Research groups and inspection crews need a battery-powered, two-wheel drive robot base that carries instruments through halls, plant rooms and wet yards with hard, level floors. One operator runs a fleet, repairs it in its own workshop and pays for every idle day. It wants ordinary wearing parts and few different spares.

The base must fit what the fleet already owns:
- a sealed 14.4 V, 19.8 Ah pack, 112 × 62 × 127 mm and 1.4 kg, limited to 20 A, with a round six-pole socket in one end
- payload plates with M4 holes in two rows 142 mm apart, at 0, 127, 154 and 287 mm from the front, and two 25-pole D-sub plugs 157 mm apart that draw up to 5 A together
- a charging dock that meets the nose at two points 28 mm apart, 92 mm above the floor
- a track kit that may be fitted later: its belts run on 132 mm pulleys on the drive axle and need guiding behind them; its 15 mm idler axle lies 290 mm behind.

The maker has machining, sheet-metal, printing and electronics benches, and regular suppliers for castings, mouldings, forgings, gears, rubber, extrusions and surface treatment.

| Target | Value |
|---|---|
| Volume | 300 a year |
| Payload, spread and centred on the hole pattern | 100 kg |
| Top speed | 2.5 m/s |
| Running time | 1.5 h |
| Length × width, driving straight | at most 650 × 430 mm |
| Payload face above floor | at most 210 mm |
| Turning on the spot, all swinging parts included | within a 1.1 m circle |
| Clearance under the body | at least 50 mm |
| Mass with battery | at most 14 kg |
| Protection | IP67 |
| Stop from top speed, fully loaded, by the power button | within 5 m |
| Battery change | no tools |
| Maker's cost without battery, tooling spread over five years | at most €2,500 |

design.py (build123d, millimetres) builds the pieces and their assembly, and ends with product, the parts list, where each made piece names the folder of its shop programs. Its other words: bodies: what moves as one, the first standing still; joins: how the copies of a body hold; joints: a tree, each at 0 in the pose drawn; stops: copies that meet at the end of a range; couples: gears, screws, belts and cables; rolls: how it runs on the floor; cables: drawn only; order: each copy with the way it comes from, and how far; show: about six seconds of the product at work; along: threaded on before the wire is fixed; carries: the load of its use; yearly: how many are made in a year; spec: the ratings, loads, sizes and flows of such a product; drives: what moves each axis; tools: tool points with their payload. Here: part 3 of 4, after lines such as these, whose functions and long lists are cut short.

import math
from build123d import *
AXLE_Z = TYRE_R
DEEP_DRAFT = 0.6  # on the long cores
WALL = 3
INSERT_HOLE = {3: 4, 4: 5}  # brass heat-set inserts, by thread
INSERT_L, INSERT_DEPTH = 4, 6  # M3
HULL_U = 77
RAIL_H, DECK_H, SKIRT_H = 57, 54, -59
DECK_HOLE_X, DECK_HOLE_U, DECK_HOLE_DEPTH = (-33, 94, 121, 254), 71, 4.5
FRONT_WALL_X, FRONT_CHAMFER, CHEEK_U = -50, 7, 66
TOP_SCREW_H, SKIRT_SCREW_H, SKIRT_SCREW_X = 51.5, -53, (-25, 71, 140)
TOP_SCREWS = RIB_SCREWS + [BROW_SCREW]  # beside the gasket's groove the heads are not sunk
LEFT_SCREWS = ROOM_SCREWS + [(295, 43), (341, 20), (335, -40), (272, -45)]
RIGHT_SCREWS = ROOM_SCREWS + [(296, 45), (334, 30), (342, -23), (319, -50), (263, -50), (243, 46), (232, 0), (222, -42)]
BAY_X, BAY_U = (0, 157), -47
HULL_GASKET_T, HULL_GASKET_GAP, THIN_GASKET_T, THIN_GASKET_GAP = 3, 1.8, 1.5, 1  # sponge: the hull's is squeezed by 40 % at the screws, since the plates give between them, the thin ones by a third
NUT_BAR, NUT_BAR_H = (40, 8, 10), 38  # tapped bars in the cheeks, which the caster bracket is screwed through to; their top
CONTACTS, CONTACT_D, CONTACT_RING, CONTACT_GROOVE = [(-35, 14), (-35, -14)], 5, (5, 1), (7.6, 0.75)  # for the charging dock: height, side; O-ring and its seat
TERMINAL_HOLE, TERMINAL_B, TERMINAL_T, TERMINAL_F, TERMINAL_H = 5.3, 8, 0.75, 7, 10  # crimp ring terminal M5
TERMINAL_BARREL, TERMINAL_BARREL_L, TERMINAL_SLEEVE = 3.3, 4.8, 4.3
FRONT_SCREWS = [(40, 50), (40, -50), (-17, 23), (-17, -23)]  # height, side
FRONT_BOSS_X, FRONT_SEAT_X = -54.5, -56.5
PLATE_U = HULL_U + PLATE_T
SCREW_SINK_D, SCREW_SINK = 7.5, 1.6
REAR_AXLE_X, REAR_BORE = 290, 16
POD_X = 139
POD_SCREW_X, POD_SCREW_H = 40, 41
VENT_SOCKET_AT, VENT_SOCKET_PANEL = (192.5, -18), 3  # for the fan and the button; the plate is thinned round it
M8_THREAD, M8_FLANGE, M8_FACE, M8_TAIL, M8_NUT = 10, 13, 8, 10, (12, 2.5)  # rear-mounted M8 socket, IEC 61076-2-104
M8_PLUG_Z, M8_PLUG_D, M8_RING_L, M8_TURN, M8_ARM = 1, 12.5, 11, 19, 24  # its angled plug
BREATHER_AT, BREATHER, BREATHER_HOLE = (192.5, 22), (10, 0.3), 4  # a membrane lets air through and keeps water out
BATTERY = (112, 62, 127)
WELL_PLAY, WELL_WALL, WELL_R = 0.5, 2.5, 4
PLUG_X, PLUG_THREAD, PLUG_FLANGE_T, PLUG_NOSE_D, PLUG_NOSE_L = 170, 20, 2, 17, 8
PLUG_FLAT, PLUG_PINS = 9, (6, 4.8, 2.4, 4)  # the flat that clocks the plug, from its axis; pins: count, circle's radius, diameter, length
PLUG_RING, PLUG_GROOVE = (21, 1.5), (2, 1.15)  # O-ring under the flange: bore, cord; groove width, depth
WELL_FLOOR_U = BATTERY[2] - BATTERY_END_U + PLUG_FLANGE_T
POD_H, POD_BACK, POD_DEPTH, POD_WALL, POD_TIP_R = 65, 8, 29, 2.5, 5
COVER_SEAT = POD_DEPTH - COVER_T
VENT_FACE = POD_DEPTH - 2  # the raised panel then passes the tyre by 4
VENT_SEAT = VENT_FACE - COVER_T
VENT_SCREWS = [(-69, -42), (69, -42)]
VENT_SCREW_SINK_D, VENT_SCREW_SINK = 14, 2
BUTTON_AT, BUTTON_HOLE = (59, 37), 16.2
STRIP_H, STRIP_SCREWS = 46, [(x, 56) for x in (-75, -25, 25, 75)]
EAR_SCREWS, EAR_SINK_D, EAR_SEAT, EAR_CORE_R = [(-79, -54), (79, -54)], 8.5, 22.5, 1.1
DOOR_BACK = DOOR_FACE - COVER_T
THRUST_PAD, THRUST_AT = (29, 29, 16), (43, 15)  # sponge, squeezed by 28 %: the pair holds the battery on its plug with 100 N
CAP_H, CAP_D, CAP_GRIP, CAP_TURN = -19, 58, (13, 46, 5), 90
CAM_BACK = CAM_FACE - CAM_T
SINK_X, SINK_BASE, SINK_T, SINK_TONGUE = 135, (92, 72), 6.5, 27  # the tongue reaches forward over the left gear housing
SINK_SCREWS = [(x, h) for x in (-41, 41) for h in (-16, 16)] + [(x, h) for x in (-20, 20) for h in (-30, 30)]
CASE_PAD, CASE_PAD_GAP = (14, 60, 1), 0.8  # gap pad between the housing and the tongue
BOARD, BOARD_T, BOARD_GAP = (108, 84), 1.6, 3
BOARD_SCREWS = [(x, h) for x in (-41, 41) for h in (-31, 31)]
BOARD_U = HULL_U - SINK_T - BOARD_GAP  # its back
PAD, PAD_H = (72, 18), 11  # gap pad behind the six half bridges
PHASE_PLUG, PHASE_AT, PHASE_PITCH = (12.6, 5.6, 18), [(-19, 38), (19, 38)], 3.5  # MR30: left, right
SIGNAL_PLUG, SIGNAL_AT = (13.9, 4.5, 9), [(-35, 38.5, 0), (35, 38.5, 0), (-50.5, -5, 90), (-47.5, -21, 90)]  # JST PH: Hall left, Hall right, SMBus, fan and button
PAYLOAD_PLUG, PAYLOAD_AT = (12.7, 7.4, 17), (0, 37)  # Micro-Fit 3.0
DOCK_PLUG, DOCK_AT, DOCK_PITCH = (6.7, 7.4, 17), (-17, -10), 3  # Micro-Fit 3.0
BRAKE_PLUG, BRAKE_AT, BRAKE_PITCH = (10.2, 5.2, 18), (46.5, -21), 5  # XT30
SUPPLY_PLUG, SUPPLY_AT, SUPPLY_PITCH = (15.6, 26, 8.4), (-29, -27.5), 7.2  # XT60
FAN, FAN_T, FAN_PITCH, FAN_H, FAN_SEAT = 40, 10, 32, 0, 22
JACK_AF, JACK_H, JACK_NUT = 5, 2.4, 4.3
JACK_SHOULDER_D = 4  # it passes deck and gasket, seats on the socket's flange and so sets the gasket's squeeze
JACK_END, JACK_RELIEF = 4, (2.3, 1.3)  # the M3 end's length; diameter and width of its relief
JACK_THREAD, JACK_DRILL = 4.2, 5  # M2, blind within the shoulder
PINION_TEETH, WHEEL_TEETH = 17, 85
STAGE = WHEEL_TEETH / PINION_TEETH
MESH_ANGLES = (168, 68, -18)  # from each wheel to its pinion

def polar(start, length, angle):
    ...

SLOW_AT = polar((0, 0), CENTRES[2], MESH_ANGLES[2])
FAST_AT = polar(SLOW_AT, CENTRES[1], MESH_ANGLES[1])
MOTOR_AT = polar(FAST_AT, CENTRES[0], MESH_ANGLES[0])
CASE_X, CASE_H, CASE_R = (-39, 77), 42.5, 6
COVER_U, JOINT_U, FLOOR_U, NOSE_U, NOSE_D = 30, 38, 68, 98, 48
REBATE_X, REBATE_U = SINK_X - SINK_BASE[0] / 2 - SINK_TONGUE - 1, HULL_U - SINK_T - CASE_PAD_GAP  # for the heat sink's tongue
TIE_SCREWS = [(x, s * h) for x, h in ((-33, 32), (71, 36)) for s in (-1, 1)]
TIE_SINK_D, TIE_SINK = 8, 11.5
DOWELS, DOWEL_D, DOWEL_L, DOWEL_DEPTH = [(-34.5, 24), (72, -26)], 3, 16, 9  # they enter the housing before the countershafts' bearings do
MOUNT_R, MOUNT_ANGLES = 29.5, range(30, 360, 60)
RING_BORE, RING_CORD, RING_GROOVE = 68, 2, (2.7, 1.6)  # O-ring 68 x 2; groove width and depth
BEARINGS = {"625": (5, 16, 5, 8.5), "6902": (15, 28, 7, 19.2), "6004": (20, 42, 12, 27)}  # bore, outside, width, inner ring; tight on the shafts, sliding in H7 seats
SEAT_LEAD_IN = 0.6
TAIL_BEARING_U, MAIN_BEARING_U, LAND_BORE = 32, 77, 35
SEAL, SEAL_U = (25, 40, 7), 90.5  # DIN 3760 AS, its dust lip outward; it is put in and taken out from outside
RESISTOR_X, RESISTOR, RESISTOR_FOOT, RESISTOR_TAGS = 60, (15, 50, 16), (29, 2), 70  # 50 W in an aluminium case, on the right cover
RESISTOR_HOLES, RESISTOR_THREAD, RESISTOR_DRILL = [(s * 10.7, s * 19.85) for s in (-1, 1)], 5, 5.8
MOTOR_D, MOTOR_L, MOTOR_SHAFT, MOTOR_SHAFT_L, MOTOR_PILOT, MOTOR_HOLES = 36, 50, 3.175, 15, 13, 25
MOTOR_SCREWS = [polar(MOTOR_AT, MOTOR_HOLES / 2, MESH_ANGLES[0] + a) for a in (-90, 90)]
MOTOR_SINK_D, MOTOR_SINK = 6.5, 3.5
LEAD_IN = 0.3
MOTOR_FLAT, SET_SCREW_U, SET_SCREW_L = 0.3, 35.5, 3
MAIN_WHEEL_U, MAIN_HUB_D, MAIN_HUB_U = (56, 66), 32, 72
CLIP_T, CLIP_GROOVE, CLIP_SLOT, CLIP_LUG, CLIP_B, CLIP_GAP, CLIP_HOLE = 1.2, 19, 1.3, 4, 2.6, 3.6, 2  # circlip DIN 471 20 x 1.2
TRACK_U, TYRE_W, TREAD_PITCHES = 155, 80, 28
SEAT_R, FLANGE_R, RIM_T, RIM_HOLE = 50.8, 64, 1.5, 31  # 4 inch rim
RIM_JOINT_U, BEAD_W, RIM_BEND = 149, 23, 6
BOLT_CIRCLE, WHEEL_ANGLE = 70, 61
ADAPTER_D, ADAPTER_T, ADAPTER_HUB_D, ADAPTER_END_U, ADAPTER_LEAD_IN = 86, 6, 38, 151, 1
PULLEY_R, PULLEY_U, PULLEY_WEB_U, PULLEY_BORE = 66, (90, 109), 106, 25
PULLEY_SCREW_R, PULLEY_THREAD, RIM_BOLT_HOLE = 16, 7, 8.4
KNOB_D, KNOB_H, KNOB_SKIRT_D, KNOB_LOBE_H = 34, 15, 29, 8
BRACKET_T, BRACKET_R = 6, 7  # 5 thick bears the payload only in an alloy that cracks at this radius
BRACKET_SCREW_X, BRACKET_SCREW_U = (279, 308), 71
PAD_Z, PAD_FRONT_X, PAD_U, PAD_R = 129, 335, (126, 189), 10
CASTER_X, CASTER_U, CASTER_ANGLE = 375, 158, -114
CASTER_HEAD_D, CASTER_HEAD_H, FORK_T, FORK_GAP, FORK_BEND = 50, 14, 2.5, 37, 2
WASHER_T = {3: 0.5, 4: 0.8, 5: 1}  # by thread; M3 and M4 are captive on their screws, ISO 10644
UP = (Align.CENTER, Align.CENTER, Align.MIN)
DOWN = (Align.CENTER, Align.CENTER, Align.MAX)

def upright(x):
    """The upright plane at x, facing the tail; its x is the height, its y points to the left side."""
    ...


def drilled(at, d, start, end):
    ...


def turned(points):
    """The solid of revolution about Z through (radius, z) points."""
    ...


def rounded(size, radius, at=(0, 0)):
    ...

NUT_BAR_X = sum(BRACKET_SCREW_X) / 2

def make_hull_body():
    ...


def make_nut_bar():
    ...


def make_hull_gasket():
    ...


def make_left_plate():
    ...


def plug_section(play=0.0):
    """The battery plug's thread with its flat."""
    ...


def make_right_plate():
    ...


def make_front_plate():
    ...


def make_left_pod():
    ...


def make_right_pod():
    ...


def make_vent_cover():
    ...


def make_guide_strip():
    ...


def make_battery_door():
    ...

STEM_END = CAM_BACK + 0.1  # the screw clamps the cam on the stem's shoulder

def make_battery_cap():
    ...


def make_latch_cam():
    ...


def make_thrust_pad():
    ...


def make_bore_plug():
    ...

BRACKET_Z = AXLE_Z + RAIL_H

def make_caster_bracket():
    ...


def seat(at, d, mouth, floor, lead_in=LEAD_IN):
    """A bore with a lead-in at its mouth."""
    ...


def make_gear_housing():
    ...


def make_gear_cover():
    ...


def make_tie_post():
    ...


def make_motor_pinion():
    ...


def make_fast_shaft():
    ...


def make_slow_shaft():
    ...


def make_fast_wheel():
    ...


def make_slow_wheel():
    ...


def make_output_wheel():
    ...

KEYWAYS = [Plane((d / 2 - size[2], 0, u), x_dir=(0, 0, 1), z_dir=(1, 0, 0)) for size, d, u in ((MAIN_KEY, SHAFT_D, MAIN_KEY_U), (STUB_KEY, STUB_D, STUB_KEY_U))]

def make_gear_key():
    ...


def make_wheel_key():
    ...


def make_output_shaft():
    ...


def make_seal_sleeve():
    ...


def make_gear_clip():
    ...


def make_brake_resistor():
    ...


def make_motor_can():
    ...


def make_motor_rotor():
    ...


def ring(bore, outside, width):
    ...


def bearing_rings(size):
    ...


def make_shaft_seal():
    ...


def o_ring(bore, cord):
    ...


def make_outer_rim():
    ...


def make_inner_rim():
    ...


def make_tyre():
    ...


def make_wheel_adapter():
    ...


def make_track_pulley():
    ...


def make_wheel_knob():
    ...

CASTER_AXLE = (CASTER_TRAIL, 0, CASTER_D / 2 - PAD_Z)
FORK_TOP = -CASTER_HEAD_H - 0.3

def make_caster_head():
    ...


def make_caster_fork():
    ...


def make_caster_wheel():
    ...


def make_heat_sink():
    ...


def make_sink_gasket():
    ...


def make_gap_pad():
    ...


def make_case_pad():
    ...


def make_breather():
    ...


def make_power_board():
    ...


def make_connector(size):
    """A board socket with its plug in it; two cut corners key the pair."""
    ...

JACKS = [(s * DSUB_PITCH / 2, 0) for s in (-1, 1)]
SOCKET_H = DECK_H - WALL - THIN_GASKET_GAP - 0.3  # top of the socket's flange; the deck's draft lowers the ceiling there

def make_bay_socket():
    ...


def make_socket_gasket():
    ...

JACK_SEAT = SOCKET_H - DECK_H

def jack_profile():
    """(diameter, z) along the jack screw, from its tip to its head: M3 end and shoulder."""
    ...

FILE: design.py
def make_jack_screw():
    profile, (neck, width) = jack_profile(), JACK_RELIEF
    with BuildPart() as jack:
        with BuildSketch():
            RegularPolygon(JACK_AF / 2, 6, major_radius=False)
        extrude(amount=JACK_H)
        add(turned([(0, profile[0][1]), *[(d / 2, z) for d, z in profile], (0, 0)]))
        add(Pos(0, 0, JACK_SEAT - width) * ring(neck, JACK_SHOULDER_D, width), mode=Mode.SUBTRACT)
        add([drilled((0, 0), d, JACK_H, JACK_H - depth) for d, depth in ((2, JACK_THREAD), (1.6, JACK_DRILL))], mode=Mode.SUBTRACT)  # M2
    return jack.part


def plug_pins(play, start):
    count, radius, d, length = PLUG_PINS
    return [drilled(polar((0, 0), radius, 360 * k / count), d + play, start, start - length - play) for k in range(count)]


def make_battery():
    socket, floor = (PLUG_X - POD_X, 0), -PLUG_NOSE_L - 0.5
    with BuildPart() as pack:
        extrude(rounded(BATTERY[:2], WELL_R), amount=-BATTERY[2])
        chamfer(pack.edges().group_by(Axis.Z)[0] + pack.edges().group_by(Axis.Z)[-1], 1)
        add([seat(socket, PLUG_NOSE_D + 0.1, 0, floor, SEAT_LEAD_IN), *[Pos(*socket) * hole for hole in plug_pins(0.05, floor)]], mode=Mode.SUBTRACT)
    return pack.part


def make_battery_plug():
    r, nose = PLUG_THREAD / 2, -PLUG_FLANGE_T - PLUG_NOSE_L
    with BuildPart() as plug:
        add(turned([(0, nose), (PLUG_NOSE_D / 2 - 1, nose), (PLUG_NOSE_D / 2, nose + 1), (PLUG_NOSE_D / 2, -PLUG_FLANGE_T), (r + 3, -PLUG_FLANGE_T), (r + 3, 0), (0, 0)]))
        extrude(plug_section(), amount=7, dir=(0, 0, 1))
        add(plug_pins(0, nose))
        groove = sum(PLUG_RING) - PLUG_GROOVE[0]
        add(Pos(0, 0, -PLUG_GROOVE[1]) * ring(groove, groove + 2 * PLUG_GROOVE[0], PLUG_GROOVE[1]), mode=Mode.SUBTRACT)
    return plug.part


def make_ring_terminal():
    with BuildPart() as terminal:
        with BuildSketch():
            Circle(TERMINAL_B / 2)
            with Locations((TERMINAL_F / 2 - 0.1, 0)):
                Rectangle(TERMINAL_F - 0.2, 0.85 * TERMINAL_BARREL)  # the neck, which runs into the barrel
            Circle(TERMINAL_HOLE / 2, mode=Mode.SUBTRACT)
        extrude(amount=TERMINAL_T)
        with BuildSketch(Plane.YZ.offset(TERMINAL_F - 0.8)):
            with Locations((0, TERMINAL_BARREL / 2)):
                Circle(TERMINAL_BARREL / 2)
                Circle(TERMINAL_BARREL / 2 - TERMINAL_T, mode=Mode.SUBTRACT)
        extrude(amount=TERMINAL_BARREL_L)
    return terminal.part


def make_terminal_sleeve():
    with BuildPart() as sleeve:
        with BuildSketch(Plane.YZ.offset(TERMINAL_F)):
            with Locations((0, TERMINAL_BARREL / 2)):
                Circle(TERMINAL_SLEEVE / 2)
                Circle(TERMINAL_BARREL / 2 + 0.03, mode=Mode.SUBTRACT)
        extrude(amount=TERMINAL_H)
        fillet(sleeve.edges().filter_by(GeomType.CIRCLE).group_by(Axis.X)[-1].sort_by(SortBy.RADIUS)[-1], 0.2)
    return sleeve.part


def make_button():
    with BuildPart() as button:
        add(turned([(0, -15), (6, -15), (6, -11), (8, -11), (8, 0), (8.7, 0), (8.7, 1.6), (8, 2.3), (0, 2.6)]))
    return button.part


def make_vent_socket():
    r, flange = M8_THREAD / 2, M8_FLANGE / 2
    with BuildPart() as socket:
        add(turned([(0, -M8_TAIL), (2.5, -M8_TAIL), (2.5, 3 - M8_TAIL), (r, 3 - M8_TAIL), (r, -2), (flange, -2), (flange, 0), (r, 0), (r, M8_FACE - 0.4), (r - 0.4, M8_FACE),
                    (4, M8_FACE), (4, M8_PLUG_Z), (2.7, M8_PLUG_Z), (2.7, M8_FACE - 0.5), (0, M8_FACE - 0.5)]))
    return socket.part


def make_vent_plug():
    with BuildPart() as plug:
        add(turned([(2.8, 0), (3.25, 0), (3.25, M8_RING_L), (M8_PLUG_D / 2, M8_RING_L), (M8_PLUG_D / 2, M8_TURN + M8_PLUG_D / 2), (0, M8_TURN + M8_PLUG_D / 2), (0, M8_FACE), (2.8, M8_FACE)]))
        fillet(plug.edges().group_by(Axis.Z)[-1], 2)
        add(upright(0) * drilled((0, M8_TURN), M8_PLUG_D - 2.5, 0, M8_ARM))
    return plug.part


def make_vent_plug_ring():
    with BuildPart() as screw_ring:
        add(turned([(3.3, 0), (4, 0), (4, M8_FACE - 0.5), (5, M8_FACE - 0.5), (5, M8_RING_L), (3.3, M8_RING_L)]))
    return screw_ring.part


def make_fan_frame():
    with BuildPart() as frame:
        extrude(rounded((FAN, FAN), 3.4), amount=FAN_T)
        Cylinder(FAN / 2 - 1.3, FAN_T, align=UP, mode=Mode.SUBTRACT)
        Cylinder(10.5, 2, align=UP)
        with PolarLocations(14.5, 3, -90):
            Box(10, 3.8, 2, align=UP)
        with GridLocations(FAN_PITCH, FAN_PITCH, 2, 2):
            Cylinder(1.75, FAN_T, align=UP, mode=Mode.SUBTRACT)
    return frame.part


def make_fan_rotor():
    with BuildPart() as rotor:
        add(drilled((0, 0), 21, 2.4, FAN_T - 0.5))
        with PolarLocations(13.5, 7):
            with Locations(Location((0, 0, 6), (38, 0, 0))):
                Box(8, 9, 0.8)
    return rotor.part


# Standard fasteners

def screw(d, length, head, socket=None):
    """A screw from its head's (radius, z) profile, with a hexagon socket (across flats), a "cross" or a "slot"."""
    top = head[-1][1]
    with BuildPart() as piece:
        add(turned([(0, -length), (0.39 * d, -length), (d / 2, 0.11 * d - length), (d / 2, head[0][1]), *head[head[0][0] == d / 2:], (0, top)]))
        with BuildSketch(Plane.XY.offset(top)):
            if socket == "slot":
                Rectangle(3 * d, 0.27 * d)
            elif socket == "cross":
                Rectangle(d, 0.22 * d)
                Rectangle(0.22 * d, d)
            else:
                RegularPolygon(socket / 2, 6, major_radius=False)
        extrude(amount=-0.28 * d if socket == "slot" else -0.42 * d, mode=Mode.SUBTRACT)
    return piece.part


def pan_screw(d, length):  # ISO 7045
    return screw(d, length, [(0.93 * d, 0), (0.93 * d, 0.36 * d), (0.8 * d, 0.64 * d), (0.53 * d, 0.8 * d)], "cross")


def slotted_screw(d, length, head_d, head_h):
    return screw(d, length, [(head_d / 2, 0), (head_d / 2, 0.55 * head_h), (0.45 * head_d, 0.87 * head_h), (0.36 * head_d, head_h)], "slot")


def cap_screw(d, length):  # ISO 4762
    r = 0.75 * d + 0.5
    return screw(d, length, [(r, 0), (r, 0.9 * d), (r - 0.1 * d, d)], (d + 2) / 2)


def button_screw(d, length, head_d, key_size):  # ISO 7380
    r = head_d / 2
    return screw(d, length, [(r, 0), (r, 0.08 * d), (0.9 * r, 0.25 * d), (0.7 * r, 0.43 * d), (0.45 * r, 0.55 * d)], key_size)


def with_washer(plain, d, outside):
    """A screw with a washer captive under its head; the washer's underside is the origin."""
    with BuildPart() as piece:
        Cylinder(outside / 2, WASHER_T[d], align=UP)
        add(Pos(0, 0, WASHER_T[d]) * plain)
    return piece.part


def make_set_screw():  # ISO 4026 M3
    with BuildPart() as piece:
        add(turned([(0, 0), (1.5, 0), (1.5, 0.5 - SET_SCREW_L), (1, -SET_SCREW_L), (0, -SET_SCREW_L)]))
        with BuildSketch():
            RegularPolygon(0.75, 6, major_radius=False)
        extrude(amount=-1.2, mode=Mode.SUBTRACT)
    return piece.part


def flat_screw(d, length):  # ISO 10642
    return screw(d, length, [(d / 2, -0.62 * d), (1.12 * d, 0)], 2)


def hexagon(flats, height, bore=0, shank=None, collar=0):
    """A nut with its bore, and a lock nut's collar; or a bolt with its shank (diameter, length)."""
    with BuildPart() as piece:
        with BuildSketch():
            RegularPolygon(flats / 2, 6, major_radius=False)
        extrude(amount=height)
        add(turned([(0, 0), (flats / 2, 0), (0.6 * flats, 0.06 * flats), (0.6 * flats, height - 0.06 * flats), (flats / 2, height), (0, height)]), mode=Mode.INTERSECT)
        if collar:
            add(turned([(0, height), (0.47 * flats, height), (0.4 * flats, height + collar), (0, height + collar)]))
        if shank:
            add(turned([(0, 0), (shank[0] / 2, 0), (shank[0] / 2, 0.6 - shank[1]), (shank[0] / 2 - 0.6, -shank[1]), (0, -shank[1])]))
        if bore:
            Cylinder(bore / 2, height + collar, align=UP, mode=Mode.SUBTRACT)
    return piece.part


def insert(thread, length):
    with BuildPart() as piece:
        Cylinder(INSERT_HOLE[thread] / 2, length, align=DOWN)
        Cylinder(thread / 2, length, align=DOWN, mode=Mode.SUBTRACT)
    return piece.part


def make_dowel():
    with BuildPart() as pin:
        Cylinder(DOWEL_D / 2, DOWEL_L, align=UP)
        chamfer(pin.edges().filter_by(GeomType.CIRCLE), LEAD_IN)
    return pin.part


# Places

BODY = Location((0, 0, AXLE_Z), (90, 0, 0))
DRIVES = [BODY, Location((0, 0, AXLE_Z), (-90, 0, 0))]  # the right drive is the left one turned over
PODS = [BODY * Pos(POD_X, 0, PLATE_U), BODY * Location((POD_X, 0, -PLATE_U), (0, 180, 0))]
WHEELS = [d * Rot(0, 0, WHEEL_ANGLE) for d in DRIVES]
CASTERS = [Location((CASTER_X, s * CASTER_U, PAD_Z), (0, 0, CASTER_ANGLE)) for s in (-1, 1)]
CASTER_AXLES = [c * Location(CASTER_AXLE, (90, 0, 0)) for c in CASTERS]
BAYS = [Pos(x, -BAY_U, AXLE_Z) for x in BAY_X]
SINK = BODY * Pos(SINK_X, 0, 0)
POWER_BOARD = SINK * Location((0, 0, BOARD_U), (0, 180, 0))
OVER = Rot(180, 0, 0)
CAP = PODS[1] * Pos(0, CAP_H, 0)
VENT_SOCKET = BODY * Pos(*VENT_SOCKET_AT, HULL_U)
VENT_PLUG = VENT_SOCKET * Location((0, 0, M8_PLUG_Z), (0, 0, 90))
RESISTOR_PLACE = DRIVES[1] * Pos(RESISTOR_X, 0, COVER_U)
CONTACT_PLACES = [BODY * Location((FRONT_WALL_X, *p), (0, -90, 0)) for p in CONTACTS]
FRONT_WALL_T = round(WALL + (HULL_U - CONTACTS[0][1]) * math.tan(math.radians(DEEP_DRAFT)), 1)  # at the contacts
TERMINALS = [p * Location((0, 0, -FRONT_WALL_T - WASHER_T[5]), (180, 0, -90)) for p in CONTACT_PLACES]
WHEEL_TURNS = (MESH_ANGLES[0], MESH_ANGLES[1], WHEEL_ANGLE)
PINION_TURNS = [a + 180 + 180 / PINION_TEETH - (w - a) * STAGE for a, w in zip(MESH_ANGLES, WHEEL_TURNS)]
SIDE_SCREWS = [(BODY, p) for p in LEFT_SCREWS] + [(BODY * Rot(0, 180, 0), (-x, h)) for x, h in RIGHT_SCREWS]
ROTORS = [d * Location(MOTOR_AT, (0, 0, PINION_TURNS[0])) for d in DRIVES]
POD_SCREWS = [pod_at * Pos(a * POD_SCREW_X, b * POD_SCREW_H) for pod_at in PODS for a in (-1, 1) for b in (-1, 1)]
FRONT_PLACES = [BODY * Location((0, *p), (0, -90, 0)) for p in FRONT_SCREWS]
BRACKET_PLACES = [Pos(x, s * BRACKET_SCREW_U, BRACKET_Z + BRACKET_T) for x in BRACKET_SCREW_X for s in (-1, 1)]
RIM_BOLTS = [w * Rot(0, 0, 90 * k) * Pos(BOLT_CIRCLE / 2, 0, 0) for w in WHEELS for k in range(4)]
SMALL_BEARINGS = [d * Pos(*at, u) for d in DRIVES for at in (FAST_AT, SLOW_AT) for u in (JOINT_U - BEARINGS["625"][2], FLOOR_U)]


def place_all(piece, places):
    return [place * piece for place in places]


if __name__ == "__main__":
    small_inner, small_outer = bearing_rings("625")
    tail_inner, tail_outer = bearing_rings("6902")
    main_inner, main_outer = bearing_rings("6004")
    m3_insert, m3x6, m3x8, lock_nut = insert(3, INSERT_L), pan_screw(3, 6), pan_screw(3, 8), hexagon(13, 6.8, bore=8, collar=2.4)
    assembly = Compound(children=[
        BODY * make_hull_body(),  # Hull body-1
        BODY * make_left_plate(),  # Left plate-1
        BODY * make_right_plate(),  # Right plate-1
        *place_all(make_hull_gasket(), [BODY * Pos(0, 0, u) for u in (HULL_U + HULL_GASKET_GAP - HULL_GASKET_T, -HULL_U - HULL_GASKET_GAP)]),  # Hull gasket
        *place_all(m3_insert, [side * Pos(*p, HULL_U) for side, p in SIDE_SCREWS]),  # Side insert
        *place_all(m3x6, [side * Pos(*p, PLATE_U - SCREW_SINK) for side, p in SIDE_SCREWS if p[1] != TOP_SCREW_H]),  # Side screw
        *place_all(m3x8, [side * Pos(*p, PLATE_U) for side, p in SIDE_SCREWS if p[1] == TOP_SCREW_H]),  # Rib screw
        *place_all(make_bore_plug(), [d * Pos(REAR_AXLE_X, 0, HULL_U) for d in DRIVES]),  # Bore plug
        *place_all(insert(4, 4), [Pos(x, s * DECK_HOLE_U, BRACKET_Z) for x in DECK_HOLE_X for s in (-1, 1)]),  # Deck insert
        BODY * make_front_plate(),  # Front plate-1
        *place_all(m3_insert, [p * Pos(0, 0, -FRONT_BOSS_X) for p in FRONT_PLACES]),  # Front insert
        *place_all(m3x6, [p * Pos(0, 0, -FRONT_SEAT_X) for p in FRONT_PLACES]),  # Front screw
        *place_all(button_screw(CONTACT_D, 10, 9.5, 3), CONTACT_PLACES),  # Dock contact
        *place_all(o_ring(*CONTACT_RING), [p * Pos(0, 0, -CONTACT_GROOVE[1] / 2) for p in CONTACT_PLACES]),  # Contact ring
        *place_all(ring(5.3, 10, WASHER_T[5]), [p * Pos(0, 0, -WASHER_T[5]) for p in TERMINALS]),  # Contact washer
        *place_all(make_ring_terminal(), TERMINALS),  # Ring terminal
        *place_all(make_terminal_sleeve(), TERMINALS),  # Terminal sleeve
        *place_all(hexagon(8, 2.5, bore=CONTACT_D), [p * Pos(0, 0, TERMINAL_T) for p in TERMINALS]),  # Contact nut
        PODS[0] * make_left_pod(),  # Left pod-1
        PODS[1] * make_right_pod(),  # Right pod-1
        *place_all(m3_insert, [p * Pos(0, 0, POD_BACK) for p in POD_SCREWS + [PODS[1] * Pos(*p) for p in EAR_SCREWS]]),  # Pod insert
        *place_all(m3x8, [p * Pos(0, 0, POD_BACK + POD_WALL) for p in POD_SCREWS]),  # Pod screw
        *place_all(pan_screw(3, 20), [PODS[1] * Pos(*p, EAR_SEAT) for p in EAR_SCREWS]),  # Ear screw
        PODS[0] * make_vent_cover(),  # Vent cover-1
        *place_all(insert(4, 6), [PODS[0] * Pos(*p, VENT_SEAT - VENT_SCREW_SINK) for p in VENT_SCREWS]),  # Vent insert
        *place_all(slotted_screw(4, 10, 12, 3), [PODS[0] * Pos(*p, VENT_FACE - VENT_SCREW_SINK) for p in VENT_SCREWS]),  # Vent screw
        PODS[0] * Pos(*BUTTON_AT, VENT_FACE) * make_button(),  # Power button-1
        PODS[0] * Location((*BUTTON_AT, VENT_SEAT), (180, 0, 45)) * hexagon(19, 3, bore=16),  # Button nut-1
        PODS[0] * Pos(0, FAN_H, FAN_SEAT - FAN_T) * make_fan_frame(),  # Fan frame-1
        PODS[0] * Pos(0, FAN_H, FAN_SEAT - FAN_T) * make_fan_rotor(),  # Fan rotor-1
        *place_all(pan_screw(2.9, 16), [PODS[0] * Pos(a * FAN_PITCH / 2, FAN_H + b * FAN_PITCH / 2, FAN_SEAT - FAN_T) * OVER for a in (-1, 1) for b in (-1, 1)]),  # Fan screw
        PODS[1] * make_guide_strip(),  # Guide strip-1
        PODS[1] * make_battery_door(),  # Battery door-1
        *place_all(m3_insert, [PODS[1] * Pos(*p, COVER_SEAT) for p in STRIP_SCREWS]),  # Cover insert
        *place_all(flat_screw(3, 8), [PODS[1] * Pos(*p, POD_DEPTH) for p in STRIP_SCREWS]),  # Strip screw
        CAP * make_battery_cap(),  # Battery cap-1
        CAP * Pos(0, 0, STEM_END) * OVER * insert(4, 6),  # Cap insert-1
        CAP * Pos(0, 0, CAM_BACK) * make_latch_cam(),  # Latch cam-1
        CAP * Pos(0, 0, CAM_BACK) * OVER * with_washer(button_screw(4, 8, 7.6, 2.5), 4, 12),  # Cap screw-1
        *place_all(make_thrust_pad(), [PODS[1] * Pos(s * THRUST_AT[0], THRUST_AT[1], DOOR_BACK) for s in (-1, 1)]),  # Thrust pad
        BODY * Pos(POD_X, 0, WELL_FLOOR_U - PLUG_FLANGE_T) * make_battery(),  # Battery-1
        BODY * Pos(PLUG_X, 0, WELL_FLOOR_U) * make_battery_plug(),  # Battery plug-1
        BODY * Pos(PLUG_X, 0, WELL_FLOOR_U - PLUG_GROOVE[1] / 2) * o_ring(*PLUG_RING),  # Plug ring-1
        BODY * Pos(PLUG_X, 0, WELL_FLOOR_U + WELL_WALL) * hexagon(24, 3, bore=PLUG_THREAD),  # Plug nut-1
        SINK * make_heat_sink(),  # Heat sink-1
        SINK * Pos(0, 0, HULL_U + THIN_GASKET_GAP - THIN_GASKET_T) * make_sink_gasket(),  # Sink gasket-1
        *place_all(with_washer(m3x8, 3, 7), [SINK * Pos(*p, PLATE_U) for p in SINK_SCREWS]),  # Sink screw
        SINK * Pos(0, PAD_H, BOARD_U - 0.25) * make_gap_pad(),  # Gap pad-1
        BODY * Pos(CASE_X[1] - CASE_PAD[0] / 2, 0, REBATE_U) * make_case_pad(),  # Case pad-1
        *place_all(ring(3.2, 6, BOARD_GAP), [SINK * Pos(*p, BOARD_U) for p in BOARD_SCREWS]),  # Board spacer
        POWER_BOARD * make_power_board(),  # Power board-1
        *place_all(make_connector(PHASE_PLUG), [POWER_BOARD * Pos(*p, BOARD_T) for p in PHASE_AT]),  # Phase connector
        *place_all(make_connector(SIGNAL_PLUG), [POWER_BOARD * Location((x, y, BOARD_T), (0, 0, a)) for x, y, a in SIGNAL_AT]),  # Signal connector
        POWER_BOARD * Pos(*PAYLOAD_AT, BOARD_T) * make_connector(PAYLOAD_PLUG),  # Payload connector-1
        POWER_BOARD * Pos(*SUPPLY_AT, BOARD_T) * make_connector(SUPPLY_PLUG),  # Supply connector-1
        POWER_BOARD * Pos(*DOCK_AT, BOARD_T) * make_connector(DOCK_PLUG),  # Dock connector-1
        POWER_BOARD * Pos(*BRAKE_AT, BOARD_T) * make_connector(BRAKE_PLUG),  # Brake connector-1
        *place_all(m3x8, [POWER_BOARD * Pos(*p, BOARD_T) for p in BOARD_SCREWS]),  # Board screw
        RESISTOR_PLACE * make_brake_resistor(),  # Brake resistor-1
        *place_all(m3x6, [RESISTOR_PLACE * Pos(*p, -RESISTOR_FOOT[1]) * OVER for p in RESISTOR_HOLES]),  # Resistor screw

        VENT_SOCKET * make_vent_socket(),  # Vent socket-1
        VENT_SOCKET * Pos(0, 0, VENT_SOCKET_PANEL) * hexagon(*M8_NUT, bore=M8_THREAD),  # Vent socket nut-1
        VENT_PLUG * make_vent_plug(),  # Vent plug-1
        VENT_PLUG * make_vent_plug_ring(),  # Vent plug ring-1
        BODY * Pos(*BREATHER_AT, HULL_U) * make_breather(),  # Breather-1
        *place_all(make_bay_socket(), [b * Pos(0, 0, SOCKET_H) for b in BAYS]),  # Bay socket
        *place_all(make_socket_gasket(), [b * Pos(0, 0, SOCKET_H) for b in BAYS]),  # Socket gasket
        *place_all(make_jack_screw(), [b * Location((*p, DECK_H), (0, 0, 30)) for b in BAYS for p in JACKS]),  # Jack screw
        *place_all(make_gear_housing(), DRIVES),  # Gear housing
        *place_all(make_gear_cover(), DRIVES),  # Gear cover
        *place_all(make_dowel(), [d * Pos(*p, JOINT_U - DOWEL_L / 2) for d in DRIVES for p in DOWELS]),  # Dowel
        *place_all(make_tie_post(), [BODY * Pos(*p) for p in TIE_SCREWS]),  # Tie post
        *place_all(cap_screw(4, 45), [d * Pos(*p, HULL_U - TIE_SINK) for d in DRIVES for p in TIE_SCREWS]),  # Tie screw
        *place_all(with_washer(button_screw(4, 10, 7.6, 2.5), 4, 9), [d * Pos(*polar((0, 0), MOUNT_R, a), PLATE_U) for d in DRIVES for a in MOUNT_ANGLES]),  # Drive screw
        *place_all(o_ring(RING_BORE, RING_CORD), [d * Pos(0, 0, HULL_U - RING_GROOVE[1] / 2) for d in DRIVES]),  # O-ring
        *place_all(make_shaft_seal(), [d * Pos(0, 0, SEAL_U + SEAL[2]) * OVER for d in DRIVES]),  # Shaft seal
        *place_all(make_motor_can(), [d * Location((*MOTOR_AT, COVER_U), (0, 0, MESH_ANGLES[0])) for d in DRIVES]),  # Motor can
        *place_all(make_motor_rotor(), [r * Pos(0, 0, COVER_U) for r in ROTORS]),  # Motor rotor
        *place_all(cap_screw(3, 8), [d * Pos(*p, JOINT_U - MOTOR_SINK) for d in DRIVES for p in MOTOR_SCREWS]),  # Motor screw
        *place_all(make_motor_pinion(), ROTORS),  # Motor pinion
        *place_all(make_set_screw(), [r * Location((MOTOR_SHAFT / 2 - MOTOR_FLAT + SET_SCREW_L, 0, SET_SCREW_U), (0, 90, 0)) for r in ROTORS]),  # Set screw
        *place_all(make_fast_wheel(), [d * Location(FAST_AT, (0, 0, WHEEL_TURNS[0])) for d in DRIVES]),  # Fast wheel
        *place_all(make_fast_shaft(), [d * Location(FAST_AT, (0, 0, PINION_TURNS[1])) for d in DRIVES]),  # Fast shaft
        *place_all(make_slow_wheel(), [d * Location(SLOW_AT, (0, 0, WHEEL_TURNS[1])) for d in DRIVES]),  # Slow wheel
        *place_all(make_slow_shaft(), [d * Location(SLOW_AT, (0, 0, PINION_TURNS[2])) for d in DRIVES]),  # Slow shaft
        *place_all(small_inner, SMALL_BEARINGS),  # Small inner ring
        *place_all(small_outer, SMALL_BEARINGS),  # Small outer ring
        *place_all(tail_inner, [d * Pos(0, 0, TAIL_BEARING_U) for d in DRIVES]),  # Tail inner ring
        *place_all(tail_outer, [d * Pos(0, 0, TAIL_BEARING_U) for d in DRIVES]),  # Tail outer ring
        *place_all(main_inner, [d * Pos(0, 0, MAIN_BEARING_U) for d in DRIVES]),  # Main inner ring
        *place_all(main_outer, [d * Pos(0, 0, MAIN_BEARING_U) for d in DRIVES]),  # Main outer ring
        *place_all(make_output_shaft(), WHEELS),  # Output shaft
        *place_all(make_gear_key(), [w * KEYWAYS[0].location for w in WHEELS]),  # Gear key
        *place_all(make_output_wheel(), WHEELS),  # Output wheel
        *place_all(make_gear_clip(), [w * Pos(0, 0, MAIN_WHEEL_U[0] - CLIP_T) for w in WHEELS]),  # Gear clip
        *place_all(make_seal_sleeve(), WHEELS),  # Seal sleeve
        *place_all(make_wheel_key(), [w * KEYWAYS[1].location for w in WHEELS]),  # Wheel key
        *place_all(make_wheel_adapter(), WHEELS),  # Wheel adapter
        *place_all(make_track_pulley(), WHEELS),  # Track pulley
        *place_all(m3x8, [w * Pos(*polar((0, 0), PULLEY_SCREW_R, 45 + 90 * k), PULLEY_WEB_U - WALL) * OVER for w in WHEELS for k in range(4)]),  # Pulley screw
        *place_all(make_inner_rim(), WHEELS),  # Inner rim
        *place_all(make_outer_rim(), WHEELS),  # Outer rim
        *place_all(make_tyre(), [w * Pos(0, 0, TRACK_U) for w in WHEELS]),  # Tyre
        *place_all(hexagon(13, 5.3, shank=(8, 20)), [p * Pos(0, 0, RIM_JOINT_U + RIM_T) for p in RIM_BOLTS]),  # Rim bolt
        *place_all(lock_nut, [p * Pos(0, 0, RIM_JOINT_U - RIM_T - ADAPTER_T) * OVER for p in RIM_BOLTS]),  # Rim nut
        *place_all(make_wheel_knob(), [w * Pos(0, 0, ADAPTER_END_U) for w in WHEELS]),  # Wheel knob
        Location() * make_caster_bracket(),  # Caster bracket-1
        *place_all(make_nut_bar(), [Pos(NUT_BAR_X, s * BRACKET_SCREW_U, AXLE_Z + NUT_BAR_H) for s in (-1, 1)]),  # Nut bar
        *place_all(slotted_screw(6, 35, 10, 3.9), BRACKET_PLACES),  # Bracket screw
        *place_all(make_caster_head(), CASTERS),  # Caster head
        *place_all(make_caster_fork(), CASTERS),  # Caster fork
        *place_all(make_caster_wheel(), CASTER_AXLES),  # Caster wheel
        *place_all(ring(8.2, 12, FORK_GAP), [a * Pos(0, 0, -FORK_GAP / 2) for a in CASTER_AXLES]),  # Caster bush
        *place_all(hexagon(13, 5.3, shank=(8, 55)), [a * OVER * Pos(0, 0, FORK_GAP / 2 + FORK_T) for a in CASTER_AXLES]),  # Caster axle
        *place_all(lock_nut, [a * Pos(0, 0, FORK_GAP / 2 + FORK_T) for a in CASTER_AXLES]),  # Caster nut
        *place_all(button_screw(12, 20, 21, 8), [c * Pos(0, 0, BRACKET_T) for c in CASTERS]),  # Caster screw
    ])


def named(piece, count, first=1):
    return [f"{piece}-{k}" for k in range(first, first + count)]


def made(folder, material, finish):
    return {"folder": folder, "material": material, "finish": finish}


def thread(male, d, pitch, start, end, at=(0, 0)):
    return {"male": male, "d": d, "pitch": pitch, "from": [*at, start], "to": [*at, end]}


def point(place, *at):
    return [round(v, 3) for v in (place * Pos(*at)).position]


def heading(place, *way):
    return [round(v, 5) for v in (place * Pos(*way)).position - place.position]


def put(copies, way=None, travel=None, **more):
    return {"put": copies, **({"from": way, "travel": travel} if way else {}), **more}


def lead(d, colour, *corners):
    """A cable in the hull along (x, height, side) corners, each rounded to a little over three diameters."""
    spots = [Vector(point(BODY, *p)) for p in corners]
    ways = [(b - a).normalized() for a, b in zip(spots, spots[1:])]
    through = [(spots[0], ways[0])]
    for spot, before, after in zip(spots[1:], ways, ways[1:]):
        reach = 3.3 * d * math.tan(math.radians(before.get_angle(after)) / 2)
        through += [(spot - before * reach, before), (spot + after * reach, after)]
    through.append((spots[-1], ways[-1]))
    return {"d": d, "finish": colour + " rubber", "through": [["hull", [round(v, 2) for v in p], [round(v, 3) for v in w]] for p, w in through]}


def on_board(at, height):
    """(x, height, side) of a place on the power board, so far above its face."""
    return SINK_X - at[0], at[1], BOARD_U - BOARD_T - height


SIDES = ("left", "right")
OUTWARD, INWARD = ([0, -1, 0], [0, 1, 0]), ([0, 1, 0], [0, -1, 0])
ABOVE, BELOW, AHEAD = [0, 0, 1], [0, 0, -1], [-1, 0, 0]
BLACK, GEAR_STEEL = "#24262a plastic", "case-hardening steel 16MnCr5"
MOTOR = "sensored brushless inrunner motor 36 x 50, 2050 rpm/V, 16.8 V 20 A, with Hall sensors, thermistor and leads"
CASTER = "swivel castor 100 x 30, M12 tapped head, 80 kg"
FAN_UNIT = "axial fan 40 x 40 x 10, 5 V 1 W, 11 m3/h, potted, IP68"
M8_SOCKET, M8_PLUG = "circular connector M8 A, 4 pins, panel, rear mount, 30 V, 3 A", "circular cable plug M8 A, 4 pins, angled, 30 V, 3 A"
TERMINAL = "crimp ring terminal M5, red, 0.5-1.5 mm2"
RIM = "two-part pressed steel rim 4 inch, four holes on 70"
RATIO, EFFICIENCY, TORQUE_CONSTANT = STAGE ** 3, 0.75, 0.0047  # the efficiency counts the motor's iron and the seal too; N m per ampere
RATED_A, PEAK_A, TOP_RPM = 10, 20, 188

pieces = {
    "Hull body": made("hull_body", "PC-ABS", BLACK),
    "Left plate": made("left_plate", "PC-ABS", BLACK),
    "Right plate": made("right_plate", "PC-ABS", BLACK),
    "Left pod": made("left_pod", "PC-ABS", BLACK),
    "Right pod": made("right_pod", "PC-ABS", BLACK),
    "Vent cover": made("vent_cover", "PC-ABS", "#34343c plastic"),
    "Battery door": made("battery_door", "PC-ABS", BLACK),
    "Guide strip": made("guide_strip", "PC-ABS", BLACK),
    "Battery cap": made("battery_cap", "PC-ABS", BLACK),
    "Latch cam": made("latch_cam", "stainless steel 304", "stainless steel"),
    "Front plate": made("front_plate", "PA12", "#3e434b plastic"),
    "Track pulley": made("track_pulley", "PA6-GF30", BLACK),
    "Hull gasket": made("hull_gasket", "foam", "black rubber"),  # soft closed-cell silicone sponge, 35 kPa at 25 %
    "Sink gasket": made("sink_gasket", "foam", "black rubber"),  # closed-cell silicone sponge
    "Socket gasket": made("socket_gasket", "foam", "black rubber"),  # closed-cell silicone sponge
    "Caster bracket": made("caster_bracket", "aluminium 5052-H32", "black paint"),
    "Nut bar": made("nut_bar", "aluminium 6061-T6", "anodised aluminium"),
    "Heat sink": made("heat_sink", "aluminium 6063-T6", "black anodised aluminium"),
    "Gear housing": made("gear_housing", "aluminium 6061-T6", "aluminium"),
    "Gear cover": made("gear_cover", "aluminium 6061-T6", "aluminium"),
    "Tie post": made("tie_post", "aluminium 6061-T6", "aluminium"),
    "Wheel adapter": made("wheel_adapter", "aluminium 6061-T6", "black anodised aluminium"),
    "Motor pinion": made("motor_pinion", GEAR_STEEL, "steel"),
    "Fast wheel": made("fast_wheel", GEAR_STEEL, "steel"),
    "Fast shaft": made("fast_shaft", GEAR_STEEL, "steel"),
    "Slow wheel": made("slow_wheel", GEAR_STEEL, "steel"),
    "Slow shaft": made("slow_shaft", GEAR_STEEL, "steel"),
    "Output wheel": made("output_wheel", GEAR_STEEL, "steel"),
    "Output shaft": made("output_shaft", "titanium grade 2", "titanium"),  # 37 MPa at the 6004 and 45 in the stub under full payload: it yields at 6 g
    "Seal sleeve": made("seal_sleeve", "stainless steel 420", "stainless steel"),
    "Jack screw": made("jack_screw", "brass C360", "nickel"),  # tightened with 0.4 N m, and locked in the socket's nut by a dry patch
    "Power board": made("power_board", "FR4", "green"),
    "Tyre": {"bought": "foam-filled block-tread tyre 4.10/3.50-4, 254 x 80, 135 kg", "material": "rubber", "finish": "black rubber", "grams": 1050},
    "Inner rim": {"bought": RIM + ", inner half", "material": "steel", "finish": "black paint", "grams": 180},
    "Outer rim": {"bought": RIM + ", outer half", "material": "zinc steel", "finish": "zinc steel", "grams": 245},
    "Wheel knob": {"bought": "three-lobe knob 34 with M8 brass bush and nylon locking ring", "material": "PA6-GF30", "finish": "black plastic", "grams": 18, "threads": [thread(False, 8, 1.25, 0, KNOB_H - 1.5)]},
    "Caster head": {"bought": CASTER, "material": "zinc steel", "finish": "zinc steel", "grams": 90, "threads": [thread(False, 12, 1.75, 0, -17)]},
    "Caster fork": {"bought": CASTER, "material": "zinc steel", "finish": "zinc steel", "grams": 170},
    "Caster wheel": {"bought": CASTER, "material": "rubber", "finish": "#a9adb0 plastic", "grams": 160},
    "Caster bush": {"bought": CASTER, "material": "zinc steel", "finish": "zinc steel", "grams": 16},
    "Caster axle": {"bought": "ISO4017 M8x55"},
    "Caster nut": {"bought": "ISO7040 M8"},
    "Caster screw": {"bought": "button head socket screw M12x20 with locking patch, stainless", "material": "stainless steel", "finish": "stainless steel", "grams": 27, "threads": [thread(True, 12, 1.75, 0, -20)]},
    "Bracket screw": {"bought": "slotted cheese head screw ISO 1207 M6x35 with locking patch, stainless", "material": "stainless steel", "finish": "stainless steel", "grams": 9, "threads": [thread(True, 6, 1, 0, -35)]},
    "Vent screw": {"bought": "slotted panel screw M4x10, head 12, stainless", "material": "stainless steel", "finish": "stainless steel", "grams": 3, "threads": [thread(True, 4, 0.7, 0, -10)]},
    "Drive screw": {"bought": "button head socket screw M4x10 with captive washer 9 and locking patch, stainless", "material": "stainless steel", "finish": "stainless steel",
                    "grams": 1.8, "threads": [thread(True, 4, 0.7, 0, WASHER_T[4] - 10)]},
    "Cap screw": {"bought": "button head socket screw M4x8 with captive washer 12 and locking patch, stainless", "material": "stainless steel", "finish": "stainless steel",
                  "grams": 2, "threads": [thread(True, 4, 0.7, 0, WASHER_T[4] - 8)]},
    "Dock contact": {"bought": "button head socket screw M5x10 with locking patch, brass, gold-plated", "material": "brass", "finish": "gold", "grams": 2.5, "threads": [thread(True, CONTACT_D, 0.8, 0, -10)]},
    "Ring terminal": {"bought": TERMINAL, "material": "copper, tinned", "finish": "tin", "grams": 0.51},
    "Terminal sleeve": {"bought": TERMINAL, "material": "pvc", "finish": "red plastic", "grams": 0.08},
    "Sink screw": {"bought": "pan head screw M3x8 with captive washer 7 and locking patch, stainless", "material": "stainless steel", "finish": "stainless steel",
                   "grams": 0.9, "threads": [thread(True, 3, 0.5, 0, WASHER_T[3] - 8)]},
    "Motor can": {"bought": MOTOR, "material": "aluminium", "finish": "black anodised aluminium", "grams": 135,
                  "threads": [thread(False, 3, 0.5, 0, -5, (0, s * MOTOR_HOLES / 2)) for s in (-1, 1)]},
    "Motor rotor": {"bought": MOTOR, "material": "steel", "finish": "steel", "grams": 42},
    "Shaft seal": {"bought": "rotary shaft seal 25 x 40 x 7, type AS, nbr", "material": "rubber", "finish": "black rubber", "grams": 11.8},
    "Gear key": {"bought": "parallel key DIN6885 A 6 x 6 x 14, steel C45", "material": "steel C45", "finish": "bright steel", "grams": 3.6},
    "Gear clip": {"bought": "shaft circlip DIN 471 20 x 1.2, groove 19 x 1.3", "material": "spring steel", "finish": "blackened spring steel", "grams": 1.3, "flexible": True},
    "Wheel key": {"bought": "parallel key DIN6885 A 5 x 5 x 20, steel C45", "material": "steel C45", "finish": "bright steel", "grams": 3.7},
    "Battery": {"bought": "BB-2590 lithium-ion battery pack 14.4 V 19.8 Ah, with protection, thermistor and SMBus gauge", "material": "ABS", "finish": "#8a7f62 plastic", "grams": 1400},
    "Battery plug": {"bought": "six-pole panel plug for BB-2590 with SMBus contacts, M20 x 1 with a flat, sealed when mated, 20 A", "material": "PBT-GF30", "finish": "black plastic", "grams": 14, "threads": [thread(True, PLUG_THREAD, 1, 0, 7)]},
    "Plug nut": {"bought": "panel nut M20 x 1", "material": "brass", "finish": "nickel", "grams": 4, "threads": [thread(False, PLUG_THREAD, 1, 0, 3)]},
    "Power button": {"bought": "sealed push button switch 16 mm, latching, red cap, 24 V 3 A", "material": "PA6", "finish": "#e8483c plastic", "grams": 7, "threads": [thread(True, 16, 1, 0, -11)]},
    "Button nut": {"bought": "panel nut M16 x 1", "material": "brass", "finish": "nickel", "grams": 3, "threads": [thread(False, 16, 1, 0, 3)]},
    "Fan frame": {"bought": FAN_UNIT, "material": "pbt, glass-filled", "finish": "black plastic", "grams": 9.9},
    "Fan rotor": {"bought": FAN_UNIT, "material": "pbt, glass-filled", "finish": "dark grey plastic", "grams": 6.8},
    "Vent socket": {"bought": M8_SOCKET, "material": "brass, nickel plated", "finish": "nickel", "grams": 5.8,
                    "threads": [thread(True, M8_THREAD, 0.75, 0, M8_FACE), thread(False, 8, 1, M8_PLUG_Z, M8_FACE)]},
    "Vent socket nut": {"bought": "panel nut M10 x 0.75", "material": "brass", "finish": "nickel", "grams": 1, "threads": [thread(False, M8_THREAD, 0.75, 0, M8_NUT[1])]},
    "Vent plug": {"bought": M8_PLUG, "material": "pa66", "finish": "black plastic", "grams": 3.3},
    "Vent plug ring": {"bought": M8_PLUG, "material": "brass, nickel plated", "finish": "nickel", "grams": 2.7, "threads": [thread(True, 8, 1, 0, 6.5)]},
    "Breather": {"bought": "self-adhesive membrane vent 10, ePTFE on a polyester carrier, IP67", "material": "PET", "finish": "white plastic", "grams": 0.02},
    "Brake resistor": {"bought": "wirewound power resistor 0.47 ohm 50 W, aluminium case, with solder terminals", "material": "aluminium", "finish": "gold anodised aluminium", "grams": 32},
    "Bore plug": {"bought": "rubber blanking plug 16 x 5", "material": "rubber", "finish": "black rubber", "grams": 0.9},
    "Thrust pad": {"bought": "self-adhesive closed-cell sponge pad 29 x 29 x 16, medium", "material": "foam", "finish": "black rubber", "grams": 3},
    "Gap pad": {"bought": "self-adhesive thermal gap pad 72 x 18 x 3.5, 5 W/mK", "material": "silicone", "finish": "light blue rubber", "grams": 13},
    "Case pad": {"bought": "self-adhesive thermal gap pad 60 x 14 x 1, 5 W/mK", "material": "silicone", "finish": "light blue rubber", "grams": 2.4},
    "Phase connector": {"bought": "MR30 three-pole keyed connector, board socket with plug, 30 A", "material": "PA6", "finish": "yellow plastic", "grams": 3},
    "Signal connector": {"bought": "JST PH six-pole keyed connector, board socket with plug, 2 A", "material": "PA6", "finish": "white plastic", "grams": 0.7},
    "Payload connector": {"bought": "Micro-Fit six-pole latching connector, board socket with plug, 8 A", "material": "PA6", "finish": "black plastic", "grams": 2.5},
    "Dock connector": {"bought": "Micro-Fit two-pole latching connector, board socket with plug, 8 A", "material": "PA6", "finish": "black plastic", "grams": 1},
    "Brake connector": {"bought": "XT30 two-pole keyed connector, board socket with plug, 30 A", "material": "PA6", "finish": "yellow plastic", "grams": 2},
    "Supply connector": {"bought": "XT60 two-pole keyed connector, angled board socket with plug, 45 A", "material": "PA6", "finish": "yellow plastic", "grams": 8},
    "Board spacer": {"bought": "aluminium round spacer M3 x 3, plain, outside 6", "material": "aluminium", "finish": "aluminium", "grams": 0.2},
    "Bay socket": {"bought": "sealed D-sub socket connector DB-25 with wide flange, potted solder cups and closed M3 nuts, 5 A a contact", "material": "steel", "finish": "nickel", "grams": 18,
                   "threads": [thread(False, 3, 0.5, 0, -JACK_NUT, p) for p in JACKS]},
    **{name: {"bought": standard} for standard, names in {
        "INSERT M3x4": ["Side insert", "Front insert", "Pod insert", "Cover insert"], "INSERT M4x4": ["Deck insert"], "INSERT M4x6": ["Vent insert", "Cap insert"],
        "ISO4026 M3x3": ["Set screw"], "ISO7045 M3x6": ["Side screw", "Front screw", "Resistor screw"],
        "ISO7045 M3x8": ["Rib screw", "Pod screw", "Board screw", "Pulley screw"], "ISO7045 M3x20": ["Ear screw"], "ISO10642 M3x8": ["Strip screw"],
        "TAPPING 2.9x16": ["Fan screw"], "ISO4762 M4x45": ["Tie screw"], "ISO4762 M3x8": ["Motor screw"], "ISO4035 M5": ["Contact nut"], "ISO7089 M5": ["Contact washer"], "ORING 5x1": ["Contact ring"],
        "ORING 21x1.5": ["Plug ring"], "ISO4017 M8x20": ["Rim bolt"], "ISO7040 M8": ["Rim nut"], "ISO2338 3x16": ["Dowel"], "ORING 68x2": ["O-ring"],
        "BEARING 625": ["Small inner ring", "Small outer ring"], "BEARING 6902": ["Tail inner ring", "Tail outer ring"],
        "BEARING 6004": ["Main inner ring", "Main outer ring"]}.items() for name in names},
}
for name in ("Side screw", "Rib screw", "Pod screw", "Pulley screw", "Ear screw", "Strip screw"):
    pieces[name]["finish"] = "stainless steel"

bodies, couples, drives = {"hull": ["Hull body-1"], "fan": ["Fan rotor-1"], "cap": ["Battery cap-1", "Cap insert-1", "Latch cam-1", "Cap screw-1"]}, [], []
joints = [{"name": "fan", "type": "hinge", "on": "hull", "moves": "fan", "at": point(PODS[0], 0, FAN_H, FAN_SEAT), "axis": [0, -1, 0]},
          {"name": "battery cap", "type": "hinge", "on": "hull", "moves": "cap", "at": point(CAP, 0, 0, DOOR_BACK), "axis": heading(CAP, 0, 0, 1),
           "range": [0, CAP_TURN], "holds_by": ["Latch cam-1", "Right pod-1"]}]  # the squeezed pads press the cam on the ledge
stops = [{"joint": "battery cap", "at": at, "between": ["Latch cam-1", copy]} for at, copy in ((0, "Right pod-1"), (CAP_TURN, "Battery door-1"))]
# Standard screws are locked: by thread locker in metal, by a nylon patch in the inserts, where locker would craze the plastic
# The inserts are knurled and melted in with a hot tip
joins = [[c, host, "press"] for host, copies in {
    "Hull body-1": named("Side insert", len(SIDE_SCREWS)) + named("Deck insert", 8) + named("Front insert", 4),
    "Left plate-1": named("Pod insert", 4) + ["Bore plug-1"], "Right plate-1": named("Pod insert", 6, 5) + ["Bore plug-2"], "Left pod-1": named("Vent insert", 2),
    "Right pod-1": named("Cover insert", 4), "Battery cap-1": ["Cap insert-1"]}.items() for c in copies]
joins += [["Vent cover-1", "Left pod-1", "snap"], *[[f"Gear clip-{k}", f"Output shaft-{k}", "snap"] for k in (1, 2)]]
joins += [[c, host, "glue"] for c, host in (("Gap pad-1", "Heat sink-1"), ("Case pad-1", "Gear housing-1"), ("Breather-1", "Left plate-1"),
                                            ("Thrust pad-1", "Battery door-1"), ("Thrust pad-2", "Battery door-1"))]
connectors = named("Phase connector", 2) + named("Signal connector", 4) + ["Payload connector-1", "Supply connector-1", "Dock connector-1", "Brake connector-1"]
joins += [[c, "Power board-1", "solder"] for c in connectors]  # only the socket of each pair; its plug is on the lead
drive_steps, wheel_steps, caster_steps = [], [], []
for k, side in enumerate(SIDES):
    one = lambda *names: [f"{name}-{k + 1}" for name in names]
    some = lambda name, count: named(name, count, k * count + 1)
    inner, outer, out, inward = some("Small inner ring", 4), some("Small outer ring", 4), OUTWARD[k], INWARD[k]
    housing, cover, shaft = one("Gear housing", "Gear cover", "Output shaft")
    bodies |= {
        f"{side} wheel": one("Output shaft", "Gear key", "Output wheel", "Gear clip", "Tail inner ring", "Main inner ring", "Seal sleeve", "Wheel key", "Wheel adapter", "Track pulley",
                             "Inner rim", "Outer rim", "Tyre", "Wheel knob") + some("Pulley screw", 4) + some("Rim bolt", 4) + some("Rim nut", 4),
        f"{side} slow shaft": one("Slow shaft", "Slow wheel") + inner[2:],
        f"{side} fast shaft": one("Fast shaft", "Fast wheel") + inner[:2],
        f"{side} rotor": one("Motor rotor", "Motor pinion", "Set screw"),
        f"{side} fork": one("Caster fork", "Caster bush", "Caster axle", "Caster nut"),
        f"{side} caster wheel": one("Caster wheel"),
    }
    for name, at in (("wheel", (0, 0)), ("slow shaft", SLOW_AT), ("fast shaft", FAST_AT), ("rotor", MOTOR_AT)):
        joints.append({"name": f"{side} {name}", "type": "hinge", "on": "hull", "moves": f"{side} {name}", "at": point(DRIVES[k], *at, JOINT_U), "axis": [0, -1, 0]})
    axle = heading(CASTER_AXLES[k], 0, 0, 1)
    joints += [{"name": f"{side} swivel", "type": "hinge", "on": "hull", "moves": f"{side} fork", "at": point(CASTERS[k], 0, 0, FORK_TOP), "axis": [0, 0, 1]},
               {"name": f"{side} caster wheel", "type": "hinge", "on": f"{side} fork", "moves": f"{side} caster wheel", "at": point(CASTER_AXLES[k], 0, 0, 0), "axis": axle}]
    couples += [{"follows": f"{side} {fast}", "drive": f"{side} {slow}", "ratio": -STAGE, "between": one(*gears)} for fast, slow, gears in (
        ("slow shaft", "wheel", ("Slow shaft", "Output wheel")), ("fast shaft", "slow shaft", ("Fast shaft", "Slow wheel")), ("rotor", "fast shaft", ("Motor pinion", "Fast wheel")))]
    drives.append({"joint": f"{side} wheel", "by": one("Motor can", "Motor rotor"), "speed": TOP_RPM * 6, "brake": False,  # the windings brake; there is no parking brake
                   "rated": round(RATED_A * TORQUE_CONSTANT * RATIO * EFFICIENCY, 1), "peak": round(PEAK_A * TORQUE_CONSTANT * RATIO * EFFICIENCY, 1)})
    joins += [[*pair, "press"] for pair in (  # the inner rings are a light press fit, k5, drawn at the nominal size
        one("Fast wheel", "Fast shaft"), one("Slow wheel", "Slow shaft"), one("Shaft seal", "Gear housing"),
        one("Main inner ring", "Output shaft"), one("Tail inner ring", "Output shaft"), one("Seal sleeve", "Output shaft"), *[(c, cover) for c in some("Dowel", 2)],
        *zip(inner, one("Fast shaft", "Fast shaft", "Slow shaft", "Slow shaft")))]
    drive_steps += [
        {"group": f"{side} motor", "steps": [put(one("Motor can", "Motor rotor")), put(one("Motor pinion"), out, 16), put(one("Set screw"), heading(ROTORS[k], 1, 0, 0), 6)]},
        {"group": f"{side} fast shaft", "steps": [put(one("Fast shaft")), put(one("Fast wheel"), inward, 15), put([outer[0], inner[0]], inward, 8), put([outer[1], inner[1]], out, 8)]},
        {"group": f"{side} slow shaft", "steps": [put(one("Slow shaft")), put(one("Slow wheel"), inward, 25), put([outer[2], inner[2]], inward, 8), put([outer[3], inner[3]], out, 8)]},
        {"group": f"{side} output", "steps": [
            put([shaft]), put(one("Gear key"), heading(WHEELS[k], 1, 0, 0), 6), put(one("Output wheel"), inward, 45), put(one("Gear clip"), inward, 28),
            put(one("Tail outer ring", "Tail inner ring"), inward, 10), put(one("Main outer ring", "Main inner ring"), out, 90), put(one("Seal sleeve"), out, 75)]},
        {"group": f"{side} cover", "steps": [put([cover]), put(some("Dowel", 2), out, 10), put([f"@{side} motor"], inward, 18), put(some("Motor screw", 2), out, 12)]},
        {"group": f"{side} drive", "steps": [  # each wheel lies between the next shaft's bearings, so the shafts are slid into mesh in a nest and the case closes over them
            put([f"@{side} output"]), put([f"@{side} slow shaft"], heading(DRIVES[k], *polar((0, 0), 1, MESH_ANGLES[2]), 0), 30),
            put([f"@{side} fast shaft"], heading(DRIVES[k], *polar((0, 0), 1, MESH_ANGLES[1]), 0), 30),
            put([f"@{side} cover"], inward, 20), put([housing], out, 125), put(one("Shaft seal"), out, 75),
            *[put(["Brake resistor-1"], inward, 10), put(named("Resistor screw", 2), inward, 20)] * (side == "right")]}]
    wheel_steps += [
        {"group": f"{side} road wheel", "steps": [
            put(one("Wheel adapter")), put(one("Inner rim"), out, 25), put(one("Tyre"), out, 40), put(one("Outer rim"), out, 55), put(some("Rim bolt", 4), out, 50),
            put(some("Rim nut", 4), inward, 25), put(one("Track pulley"), inward, 10), put(some("Pulley screw", 4), inward, 22)]},
        put(one("Wheel key"), heading(WHEELS[k], 1, 0, 0), 6),
        put([f"@{side} road wheel"], out, 75), put(one("Wheel knob"), out, 45)]
    caster_steps += [
        {"group": f"{side} caster", "steps": [put(one("Caster head", "Caster fork", "Caster wheel", "Caster bush")), put(one("Caster axle"), [-v for v in axle], 70),
                                              put(one("Caster nut"), axle, 25)]},
        put([f"@{side} caster"], BELOW, 20), put(one("Caster screw"), ABOVE, 25)]

LEFT, RIGHT = OUTWARD
tops, mounts = len(TOP_SCREWS), len(MOUNT_ANGLES)

left_sunk, right_sunk = len(LEFT_SCREWS) - tops, len(RIGHT_SCREWS) - tops
order = [
    put(["Hull body-1"]),
    put(named("Side insert", len(LEFT_SCREWS)), LEFT, 6), put(named("Side insert", len(RIGHT_SCREWS), len(LEFT_SCREWS) + 1), RIGHT, 6),
    put(named("Deck insert", 8), ABOVE, 12), put(named("Front insert", 4), AHEAD, 20), put(["Nut bar-1"], LEFT, 15), put(["Nut bar-2"], RIGHT, 15),
    *[step for k in (1, 2) for step in (
        {"group": f"bay {k}", "steps": [put([f"Bay socket-{k}"]), put([f"Socket gasket-{k}"], ABOVE, 8)]},
        put([f"@bay {k}"], path=[[0, 0, -10], [0, 45, 0]]), put(named("Jack screw", 2, 2 * k - 1), ABOVE, 12))],
    put(named("Contact ring", 2), AHEAD, 20), put(named("Dock contact", 2), AHEAD, 30),
    *[put([f"{name}-{k}" for name in names], path=[[12, 0, 0], [0, 70 * way[1], 0]]) for k, way in ((1, LEFT), (2, RIGHT))
      for names in (["Contact washer"], ["Ring terminal", "Terminal sleeve"], ["Contact nut"])],
    {"group": "inlet", "steps": [put(["Battery plug-1"]), put(["Plug ring-1"], LEFT, 10)]},
    {"group": "right side", "steps": [put(["Right plate-1"]), put(named("Pod insert", 6, 5) + ["Bore plug-2"], RIGHT, 14), put(["@inlet"], RIGHT, 130),
                                      put(["Plug nut-1"], LEFT, 10), put(["Hull gasket-2"], LEFT, 125)]},
    put(["@right side"], RIGHT, 125), put(named("Side screw", right_sunk, left_sunk + 1) + named("Rib screw", tops, tops + 1), RIGHT, 15),
    *drive_steps,
    {"group": "drive unit", "steps": [put(["@left drive"]), put(named("Tie post", 4), RIGHT, 10), put(named("Tie screw", 4), LEFT, 60),
                                      put(["@right drive"], RIGHT, 60), put(named("Tie screw", 4, 5), RIGHT, 60),
                                      put(["O-ring-1", "Case pad-1"], LEFT, 90), put(["O-ring-2"], RIGHT, 90)]},
    {"group": "board", "steps": [put(["Power board-1"]), put(connectors, RIGHT, 5)]},
